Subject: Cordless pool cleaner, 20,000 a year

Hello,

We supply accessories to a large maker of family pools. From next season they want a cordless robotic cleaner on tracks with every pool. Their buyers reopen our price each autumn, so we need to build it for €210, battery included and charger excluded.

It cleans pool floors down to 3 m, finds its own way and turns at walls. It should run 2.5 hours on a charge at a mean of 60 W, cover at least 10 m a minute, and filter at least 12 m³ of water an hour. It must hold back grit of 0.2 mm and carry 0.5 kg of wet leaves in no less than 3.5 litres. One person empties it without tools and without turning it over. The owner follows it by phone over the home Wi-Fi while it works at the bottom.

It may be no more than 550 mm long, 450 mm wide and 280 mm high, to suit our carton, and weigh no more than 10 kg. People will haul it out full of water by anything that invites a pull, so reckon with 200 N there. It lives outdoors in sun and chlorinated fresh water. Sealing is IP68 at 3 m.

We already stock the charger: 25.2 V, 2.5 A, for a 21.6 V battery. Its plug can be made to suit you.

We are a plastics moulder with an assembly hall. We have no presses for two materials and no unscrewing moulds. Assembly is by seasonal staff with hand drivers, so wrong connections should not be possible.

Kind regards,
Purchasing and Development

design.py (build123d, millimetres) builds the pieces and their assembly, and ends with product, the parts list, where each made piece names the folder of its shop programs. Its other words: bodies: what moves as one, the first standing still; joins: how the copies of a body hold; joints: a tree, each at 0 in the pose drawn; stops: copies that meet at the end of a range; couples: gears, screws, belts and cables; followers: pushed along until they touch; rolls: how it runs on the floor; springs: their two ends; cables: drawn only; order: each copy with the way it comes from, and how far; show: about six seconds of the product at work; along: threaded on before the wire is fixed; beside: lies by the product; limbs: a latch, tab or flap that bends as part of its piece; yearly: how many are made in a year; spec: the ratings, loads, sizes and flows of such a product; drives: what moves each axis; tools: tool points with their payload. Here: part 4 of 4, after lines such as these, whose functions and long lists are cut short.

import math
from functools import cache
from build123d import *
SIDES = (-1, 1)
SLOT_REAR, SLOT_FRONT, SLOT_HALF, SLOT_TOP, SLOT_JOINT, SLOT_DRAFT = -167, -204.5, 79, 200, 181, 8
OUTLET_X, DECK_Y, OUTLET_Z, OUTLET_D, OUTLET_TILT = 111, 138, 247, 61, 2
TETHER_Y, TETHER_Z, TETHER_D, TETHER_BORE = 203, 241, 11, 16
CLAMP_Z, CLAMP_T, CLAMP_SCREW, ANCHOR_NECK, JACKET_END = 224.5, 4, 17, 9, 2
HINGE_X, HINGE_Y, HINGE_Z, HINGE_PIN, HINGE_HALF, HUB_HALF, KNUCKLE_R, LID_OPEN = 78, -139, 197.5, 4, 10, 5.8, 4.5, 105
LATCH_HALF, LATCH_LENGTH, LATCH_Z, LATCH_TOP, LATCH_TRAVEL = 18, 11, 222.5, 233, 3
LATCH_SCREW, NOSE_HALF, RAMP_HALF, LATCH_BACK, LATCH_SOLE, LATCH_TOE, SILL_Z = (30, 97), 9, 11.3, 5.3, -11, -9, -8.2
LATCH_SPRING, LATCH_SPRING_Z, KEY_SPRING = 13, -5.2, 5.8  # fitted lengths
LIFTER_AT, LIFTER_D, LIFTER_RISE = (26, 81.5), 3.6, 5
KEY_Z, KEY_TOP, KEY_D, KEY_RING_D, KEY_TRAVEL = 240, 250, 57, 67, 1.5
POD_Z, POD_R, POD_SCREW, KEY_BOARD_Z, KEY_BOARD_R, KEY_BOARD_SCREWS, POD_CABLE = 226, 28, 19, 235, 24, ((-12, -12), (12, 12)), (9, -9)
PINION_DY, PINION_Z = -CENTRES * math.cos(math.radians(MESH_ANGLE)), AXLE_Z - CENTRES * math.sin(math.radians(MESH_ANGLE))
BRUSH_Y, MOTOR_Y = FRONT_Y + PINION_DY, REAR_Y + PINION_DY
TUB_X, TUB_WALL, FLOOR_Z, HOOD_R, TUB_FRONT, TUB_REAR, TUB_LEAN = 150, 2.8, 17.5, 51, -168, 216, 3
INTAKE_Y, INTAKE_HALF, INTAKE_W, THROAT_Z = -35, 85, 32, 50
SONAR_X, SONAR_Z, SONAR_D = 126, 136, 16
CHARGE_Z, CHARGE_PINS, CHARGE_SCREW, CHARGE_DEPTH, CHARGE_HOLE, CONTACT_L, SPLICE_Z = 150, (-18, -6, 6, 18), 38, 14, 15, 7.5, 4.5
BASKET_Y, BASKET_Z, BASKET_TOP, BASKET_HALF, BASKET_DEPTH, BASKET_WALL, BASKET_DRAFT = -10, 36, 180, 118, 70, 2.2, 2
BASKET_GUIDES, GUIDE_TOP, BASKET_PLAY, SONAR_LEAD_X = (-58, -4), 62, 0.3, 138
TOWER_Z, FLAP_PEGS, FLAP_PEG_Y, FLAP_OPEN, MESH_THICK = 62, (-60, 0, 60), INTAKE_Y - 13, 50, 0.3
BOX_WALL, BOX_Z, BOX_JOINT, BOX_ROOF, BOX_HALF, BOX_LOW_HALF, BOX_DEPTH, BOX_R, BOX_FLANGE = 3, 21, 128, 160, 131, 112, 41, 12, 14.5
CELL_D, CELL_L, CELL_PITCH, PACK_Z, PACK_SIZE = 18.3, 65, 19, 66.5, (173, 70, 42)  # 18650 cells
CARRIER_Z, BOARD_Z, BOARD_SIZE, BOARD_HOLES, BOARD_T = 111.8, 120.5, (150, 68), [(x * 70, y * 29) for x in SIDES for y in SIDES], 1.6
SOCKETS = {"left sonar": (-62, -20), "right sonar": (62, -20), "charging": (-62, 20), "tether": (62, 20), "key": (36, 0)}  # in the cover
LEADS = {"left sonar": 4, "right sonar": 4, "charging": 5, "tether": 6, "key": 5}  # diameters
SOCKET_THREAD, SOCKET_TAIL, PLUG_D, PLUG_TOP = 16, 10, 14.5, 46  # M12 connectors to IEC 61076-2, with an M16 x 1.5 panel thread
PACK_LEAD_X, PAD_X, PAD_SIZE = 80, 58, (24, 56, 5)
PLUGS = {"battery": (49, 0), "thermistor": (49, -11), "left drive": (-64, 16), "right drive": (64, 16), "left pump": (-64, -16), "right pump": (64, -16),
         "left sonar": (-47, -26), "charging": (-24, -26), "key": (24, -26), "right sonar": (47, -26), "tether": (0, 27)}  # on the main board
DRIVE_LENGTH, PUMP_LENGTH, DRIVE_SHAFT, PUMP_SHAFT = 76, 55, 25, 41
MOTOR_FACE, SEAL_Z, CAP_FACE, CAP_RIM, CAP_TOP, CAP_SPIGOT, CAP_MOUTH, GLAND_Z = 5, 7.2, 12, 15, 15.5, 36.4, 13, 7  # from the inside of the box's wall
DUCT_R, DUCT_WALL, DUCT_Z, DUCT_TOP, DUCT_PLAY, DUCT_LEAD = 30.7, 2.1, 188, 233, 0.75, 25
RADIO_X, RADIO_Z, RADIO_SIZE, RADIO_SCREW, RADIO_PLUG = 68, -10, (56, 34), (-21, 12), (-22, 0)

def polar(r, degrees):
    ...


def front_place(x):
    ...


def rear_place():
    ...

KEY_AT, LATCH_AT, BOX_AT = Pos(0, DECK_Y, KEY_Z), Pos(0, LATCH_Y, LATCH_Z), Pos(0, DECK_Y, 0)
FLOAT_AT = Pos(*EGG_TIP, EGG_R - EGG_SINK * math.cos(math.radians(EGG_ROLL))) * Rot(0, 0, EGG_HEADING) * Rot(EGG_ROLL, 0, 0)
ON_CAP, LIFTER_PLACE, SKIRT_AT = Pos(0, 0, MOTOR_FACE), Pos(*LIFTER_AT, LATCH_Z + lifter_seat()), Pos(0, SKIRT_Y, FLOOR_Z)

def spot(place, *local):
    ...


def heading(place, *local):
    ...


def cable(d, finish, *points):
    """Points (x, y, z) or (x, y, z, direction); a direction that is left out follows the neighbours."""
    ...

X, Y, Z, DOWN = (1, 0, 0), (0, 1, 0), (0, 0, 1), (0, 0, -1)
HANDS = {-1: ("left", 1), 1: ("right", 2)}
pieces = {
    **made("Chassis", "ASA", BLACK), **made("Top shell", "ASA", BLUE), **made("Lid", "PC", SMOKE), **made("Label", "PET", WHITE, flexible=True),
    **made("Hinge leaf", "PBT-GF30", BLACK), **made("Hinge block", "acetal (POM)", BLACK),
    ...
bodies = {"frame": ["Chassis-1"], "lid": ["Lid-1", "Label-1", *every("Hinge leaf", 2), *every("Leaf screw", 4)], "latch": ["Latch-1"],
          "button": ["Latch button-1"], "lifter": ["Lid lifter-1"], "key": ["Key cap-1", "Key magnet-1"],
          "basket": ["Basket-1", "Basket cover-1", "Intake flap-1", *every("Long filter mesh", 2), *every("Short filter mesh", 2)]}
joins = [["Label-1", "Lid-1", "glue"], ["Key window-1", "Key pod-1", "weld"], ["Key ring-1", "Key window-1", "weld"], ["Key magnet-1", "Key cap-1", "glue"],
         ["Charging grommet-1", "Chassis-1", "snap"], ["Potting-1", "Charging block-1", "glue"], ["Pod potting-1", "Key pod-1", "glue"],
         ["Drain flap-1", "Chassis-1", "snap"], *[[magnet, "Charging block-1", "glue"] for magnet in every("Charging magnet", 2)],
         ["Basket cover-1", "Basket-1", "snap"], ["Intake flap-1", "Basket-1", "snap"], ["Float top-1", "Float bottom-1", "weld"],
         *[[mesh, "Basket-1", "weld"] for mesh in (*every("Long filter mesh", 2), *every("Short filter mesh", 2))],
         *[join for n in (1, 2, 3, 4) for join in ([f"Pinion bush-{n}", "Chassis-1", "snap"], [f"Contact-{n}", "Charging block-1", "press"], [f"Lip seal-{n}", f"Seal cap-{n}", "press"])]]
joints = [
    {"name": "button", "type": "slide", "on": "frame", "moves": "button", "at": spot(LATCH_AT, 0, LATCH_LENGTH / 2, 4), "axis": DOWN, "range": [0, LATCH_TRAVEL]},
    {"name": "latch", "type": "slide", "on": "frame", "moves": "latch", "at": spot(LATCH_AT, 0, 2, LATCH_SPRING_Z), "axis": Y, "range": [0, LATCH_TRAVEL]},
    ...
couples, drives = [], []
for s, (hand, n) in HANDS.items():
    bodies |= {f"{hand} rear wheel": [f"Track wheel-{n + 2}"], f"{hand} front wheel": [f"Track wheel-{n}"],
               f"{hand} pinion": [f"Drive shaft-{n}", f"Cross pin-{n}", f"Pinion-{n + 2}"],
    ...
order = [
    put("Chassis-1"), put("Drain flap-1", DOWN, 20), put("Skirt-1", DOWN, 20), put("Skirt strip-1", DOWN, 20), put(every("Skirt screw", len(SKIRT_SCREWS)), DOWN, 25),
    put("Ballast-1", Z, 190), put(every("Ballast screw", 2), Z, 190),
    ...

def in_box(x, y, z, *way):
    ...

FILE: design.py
def on_plug(name):
    """The last stretch of a lead, straight down into its plug on the main board."""
    return [in_box(*PLUGS[name], z, DOWN) for z in (BOARD_Z + 9, BOARD_Z + BOARD_T + 0.2)]


def into_socket(name, dx, dy):
    """The last stretch of an outer lead, which rises (dx, dy) away from its socket and arches over into its plug."""
    (x, y), top = SOCKETS[name], BOX_ROOF + BOX_WALL + PLUG_TOP
    return [in_box(x + dx, y + dy, top, Z), in_box(x + dx / 2, y + dy / 2, top + math.hypot(dx, dy) / 2, (-dx, -dy, 0)), in_box(x, y, top, DOWN), in_box(x, y, top - 5.8, DOWN)]


def coil(x, y, r, z0, z1, start, end):
    """A service loop about (x, y) in the box, counter-clockwise from one angle to the other."""
    count = math.ceil((end - start) / 90)
    angles = [start + (end - start) * k / count for k in range(count + 1)]
    return [in_box(x + polar(r, a)[0], y + polar(r, a)[1], z0 + (z1 - z0) * k / count, (*polar(1, a + 90), 0)) for k, a in enumerate(angles)]


def pigtail(name, x, y):
    """A socket's wires, over 200 long and coiled about (x, y), so that they are plugged with the cover lying upturned beside the box."""
    top = BOX_ROOF + BOX_WALL - SOCKET_TAIL
    start, end = (math.degrees(math.atan2(v - y, u - x)) + turn for (u, v), turn in ((SOCKETS[name], 70), (PLUGS[name], -70)))
    return cable(3, "black rubber", in_box(*SOCKETS[name], top, DOWN), *coil(x, y, 14, top - 6, top - 14, start, start + 600 + (end - start - 600) % 360), *on_plug(name))


def over_to(name, x, y):
    """A lead that rises at (x, y) and arches over into its plug."""
    (px, py), z = PLUGS[name], BOARD_Z + 9
    return [in_box(x, y, z, Z), in_box((x + px) / 2, (y + py) / 2, z + math.hypot(px - x, py - y) / 2, (px - x, py - y, 0)), *on_plug(name)]


def side_leads(s, hand):
    """The leads of one side's drive motor, pump motor and ultrasonic sensor."""
    out, back, y, end, lane, low = (s, 0, 0), (-s, 0, 0), MOTOR_Y - DECK_Y, BOX_LOW_HALF + MOTOR_FACE - DRIVE_LENGTH, 21, BOX_ROOF + MOTOR_FACE - PUMP_LENGTH
    return [
        cable(4, "black rubber", in_box(s * end, y, PINION_Z, back), in_box(s * (end - 3), y, PINION_Z, back), in_box(s * (end - 17), (y + lane) / 2, PINION_Z + 3, (0, 1, 0.23)),
              in_box(s * (end - 3), lane, PINION_Z + 6, out), in_box(s * 80, lane, PINION_Z + 6, out), in_box(s * 97, lane, PINION_Z + 23, Z), *over_to(f"{hand} drive", s * 97, lane)),
        cable(4, "black rubber", in_box(s * 104, 0, low, DOWN), in_box(s * 104, 0, low - 2, DOWN), in_box(s * 102, 14, low - 15, Y), in_box(s * 114, 26, low - 15, out),
              in_box(s * 126, 14, low - 15, (0, -1, 0)), in_box(s * 126, -9, low - 15, (0, -1, 0)), in_box(s * 113, -lane, low - 15, back), in_box(s * 97, -lane, low - 1, Z),
              *over_to(f"{hand} pump", s * 97, -lane)),
        cable(4, "black rubber", (*spot(front_place(s * SONAR_X), 0, 0, -16), Y), (s * 131, -115, 122), (s * 136, -92, 82), *[(s * SONAR_LEAD_X, at, GUIDE_TOP - 5.5, Y) for at in BASKET_GUIDES],
              (s * SONAR_LEAD_X, 40, 95), (s * 132, 66, 145), (s * 98, 80, 165), (s * 68, 89, 185), *into_socket(f"{hand} sonar", 0, -26)),
        pigtail(f"{hand} sonar", s * 42, -20)]


# Supply rails, all on the main board unless named:
#   VBAT 21.6 V (25.2 V full), 12.3 A at the peak: battery by an XT30 plug (15 A) and a 15 A fuse
#   CHARGE 25.2 V, 2.5 A from the charger, which regulates both: outer studs, 4 A fuse, a Schottky diode that keeps the studs dead in water, and a MOSFET
#     that the controller turns on only while the pack's thermistor reads 0 to 45 C and the pack is not full
#   VM 21.6 V, 6 A rated, 12 A at the peak: from VBAT through a shunt and two MOSFETs in series. The controller holds the first, and cuts it on overload or stall, while charging,
#     out of the water, and when the key stops the run. A latch holds the second: the pressed key or any dry water contact clears it without the controller,
#     which sets it again only by a new edge, so that nothing restarts if it hangs
#   3.3 V 0.1 A: micropower regulator from VBAT, always on, for the controller and the inertial unit. Switched off, the controller sleeps and only wakes to read the key
#   3.3 V switched, 50 mA: for the key, the bus driver and the pull-ups. 5 V 1 A: step-down converter from VBAT that the controller enables, for the sensors and the float
# Drive motors (1.2 A, peak 2.4 A, JST XH 3 A) and pump motors (1.8 A, peak 3.6 A, JST VH 10 A, cores of 0.75 mm2): built-in drivers on VM, with a timer channel for each drive and one for both pumps;
#   their leads carry VM, ground, speed, the Hall encoder's pulses and, on the drives, direction. Each kind of lead, and each sensor's, has a header of its own size on the board;
#   a drive's lead is too short for the other side's header, unless battery, carrier and board are all turned by half a turn, which the carrier's screws don't prevent yet
# Ultrasonic sensors: 5 V, ground, trigger, echo and the nose's water contact, which is measured against the inner studs. Key: 3.3 V through a 0.1 A fuse, ground, Hall sensor and three mode lamps. The key's line is high only while it has power and isn't pressed. Inner studs: the tail's water probe.
# Tether: 5 V, ground and an RS-485 pair to the radio board in the float; its core has an aramid strand, and its foam jacket ends in the anchor. There are no brakes; the mode key is the stop button.
SPLICE = spot(rear_place(), 0, 0, SPLICE_Z)
cables = [
    *[lead for s, (hand, _) in HANDS.items() for lead in side_leads(s, hand)],
    cable(5, "red rubber", in_box(PACK_LEAD_X, 0, PACK_Z + PACK_SIZE[2], Z), *over_to("battery", PACK_LEAD_X, 0)),
    cable(2, "black rubber", in_box(PACK_LEAD_X + 2, -3.4, PACK_Z + PACK_SIZE[2], Z), *over_to("thermistor", PACK_LEAD_X + 2, -3.4)),
    cable(LEADS["key"], "black rubber", *[in_box(*POD_CABLE, z, DOWN) for z in (KEY_BOARD_Z - 0.2, POD_Z - 28)], in_box(-6, -16, 176), in_box(-30, 4, 174), in_box(-14, 30, 174),
          in_box(18, 32, 176), *into_socket("key", 0, 32)),
    pigtail("key", 4, -10),
    *[cable(1.6, "red rubber", spot(rear_place(), x, 0, CHARGE_DEPTH - CONTACT_L - 0.2), SPLICE) for x in CHARGE_PINS],
    cable(LEADS["charging"], "black rubber", *[(*spot(rear_place(), 0, 0, z), heading(rear_place(), 0, 0, -1)) for z in (SPLICE_Z, -6)], (-18, 200, 153), (-52, 195, 172),
          *into_socket("charging", 0, 32)),
    pigtail("charging", -30, 16),
    cable(LEADS["tether"], "black rubber", (0, TETHER_Y, CLAMP_Z + JACKET_END, DOWN), (0, TETHER_Y, 185, DOWN), (31, TETHER_Y, 154, X), (62, 198, 185, Z), *into_socket("tether", 0, 38)),
    pigtail("tether", 30, 21),
    cable(3, "black rubber", (*spot(FLOAT_AT, 6, 0, 0), heading(FLOAT_AT, 1, 0, 0)), (*spot(FLOAT_AT, 34, 0, 10), heading(FLOAT_AT, 1, 0, 0)),
          *[(*spot(FLOAT_AT, RADIO_X + RADIO_PLUG[0], 0, RADIO_Z + z), heading(FLOAT_AT, 0, 0, -1)) for z in (8, BOARD_T + 0.2)]),
    cable(TETHER_D, "black rubber", (0, TETHER_Y, CLAMP_Z + JACKET_END, Z), (0, TETHER_Y, TETHER_Z - 7, (-0.1, 0, 1)), (-15, 211, 248), (-42, 222, 244), (-73, 238, 231), (-108, 254, 205), (-148, 252, 168), (-171, 222, 149), (-186, 166, 146),
          (-195, 94, 146), (-198, 22, 146), (-197, -36, 146), (-189, -96, 146), (-173, -146, 140), (-140, -185, 124), (-103, -204, 110), (-68, -217, 106), (-23, -224, 104),
          (30, -221, 104), (73, -210, 108), (106, -197, 114), (156, -164, 134), (180, -108, 146), (187, 0, 146), (184, 150, 146), (168, 260, 120), (165, 370, 40), (130, 480, 8),
          (30, 525, 6), (-45, 480, 6), (-52, 392, 6), (25, 338, 6), (102, 380, 6), (97, 460, 6), (25, 497, 15), (-55, 470, 18),
          (-145, 405, 6), (-198, 337, 6), (-218, 265, 6), (-230, 137, 6), (-236, 14, 6), (-226, -81, 6), (-204, -155, 6), (-168, -201, 12), (-128, -231, 26),
          (*spot(FLOAT_AT, -8, 0, 0), heading(FLOAT_AT, 1, 0, 0)), (*spot(FLOAT_AT, 6, 0, 0), heading(FLOAT_AT, 1, 0, 0))),
]

product = {
    "name": "Cordless robotic pool cleaner, tracked underwater robot",
    "yearly": 20000,
    "pieces": pieces,
    "bodies": bodies,
    "joins": joins,
    "joints": joints,
    "stops": [{"joint": "button", "at": 0, "between": ["Latch button-1", "Top shell-1"]}, {"joint": "button", "at": LATCH_TRAVEL, "between": ["Latch button-1", "Latch holder-1"]},
              {"joint": "latch", "at": 0, "between": ["Latch-1", "Latch holder-1"]}, {"joint": "latch", "at": LATCH_TRAVEL, "between": ["Latch-1", "Latch holder-1"]},
              {"joint": "lifter", "at": LIFTER_RISE, "between": ["Lid lifter-1", "Top shell-1"]},
              {"joint": "lid", "at": 0, "between": ["Lid-1", "Top shell-1"]}, {"joint": "lid", "at": LID_OPEN, "between": ["Hinge leaf-1", "Hinge block-1"]},
              {"joint": "lid", "at": LID_OPEN, "between": ["Hinge leaf-2", "Hinge block-2"]},
              {"joint": "key", "at": 0, "between": ["Key cap-1", "Key ring-1"]}, {"joint": "key", "at": KEY_TRAVEL, "between": ["Key cap-1", "Key window-1"]},
              {"joint": "basket", "at": 0, "between": ["Basket-1", "Chassis-1"]}],
    "limbs": [{"name": "intake flap", "of": "Intake flap-1", "box": [[-INTAKE_HALF - 4, 4, -1], [INTAKE_HALF + 4, 34, 2]], "at": [0, FLAP_PEG_Y + 4, TOWER_Z + 0.75], "axis": X, "range": [0, FLAP_OPEN]}],
    "followers": [{"joint": "latch", "between": ["Latch-1", "Latch button-1"], "toward": -1}, {"joint": "lifter", "between": ["Lid lifter-1", "Lid-1"], "toward": 1}],
    "couples": couples,
    "drives": drives,
    "tools": [{"on": "Basket-1", "at": [0, BASKET_Y + 30, BASKET_Z + BASKET_WALL], "payload_kg": 0.5}],
    "rolls": {"along": [0, -1, 0], "wheels": [[f"{hand} {end} wheel", f"Track wheel-{n + k}"] for hand, n in HANDS.values() for end, k in (("front", 0), ("rear", 2))]},
    "springs": [{"copy": "Latch spring-1", "from": ["latch", spot(LATCH_AT, 0, LATCH_BACK, LATCH_SPRING_Z)], "to": ["frame", spot(LATCH_AT, 0, LATCH_BACK + LATCH_SPRING, LATCH_SPRING_Z)]},
                {"copy": "Latch spring-2", "from": ["lifter", spot(LIFTER_PLACE, 0, 0, 0)], "to": ["frame", spot(LIFTER_PLACE, 0, 0, -LATCH_SPRING)]},
                {"copy": "Key spring-1", "from": ["frame", spot(KEY_AT, 0, 0, 2)], "to": ["key", spot(KEY_AT, 0, 0, 2 + KEY_SPRING)]}],
    "beside": ["Float top-1", "Float bottom-1"],
    "cables": cables,
    "order": order,
    "show": [{"move": {"key": KEY_TRAVEL}, "seconds": 0.3}, {"move": {"key": 0, "intake flap": FLAP_OPEN}, "seconds": 0.3},
             {"move": {"roll": 300, "left pump": 2160, "right pump": 2160}, "seconds": 2, "steady": True},
             {"move": {"button": LATCH_TRAVEL, "intake flap": 0}, "seconds": 0.3}, {"move": {"lid": LID_OPEN}, "seconds": 1}, {"move": {"basket": 200}, "seconds": 1},
             {"move": {"basket": 0}, "seconds": 0.7}, {"move": {"lid": 0}, "seconds": 0.7}, {"move": {"button": 0}, "seconds": 0.2}],
    "spec": {"size": [400, None, 250], "grams": 9000, "volts": 21.6, "watts": 60, "run_hours": 2.5, "ip": 68, "depth_m": 3, "use": "outdoor, wet",
             "loads": [{"on": "Top shell-1", "newtons": 200, "way": [0, -1, 0], "at": [0, SLOT_FRONT, SLOT_JOINT + 9]},  # hauled out full of water, by its handle or by its tether
                       {"on": "Tether clamp-1", "newtons": 200, "way": [0, 0, 1], "at": [0, TETHER_Y - ANCHOR_NECK / 2 - 1, CLAMP_Z - CLAMP_T]}],
             "flows": [{"of": "water", "bar": 0.03, "in": [0, INTAKE_Y, FLOOR_Z + 3], "out": [s * (OUTLET_X + 15), DECK_Y, DUCT_TOP - 5], "open": {"intake flap": FLAP_OPEN}} for s in SIDES]},
}
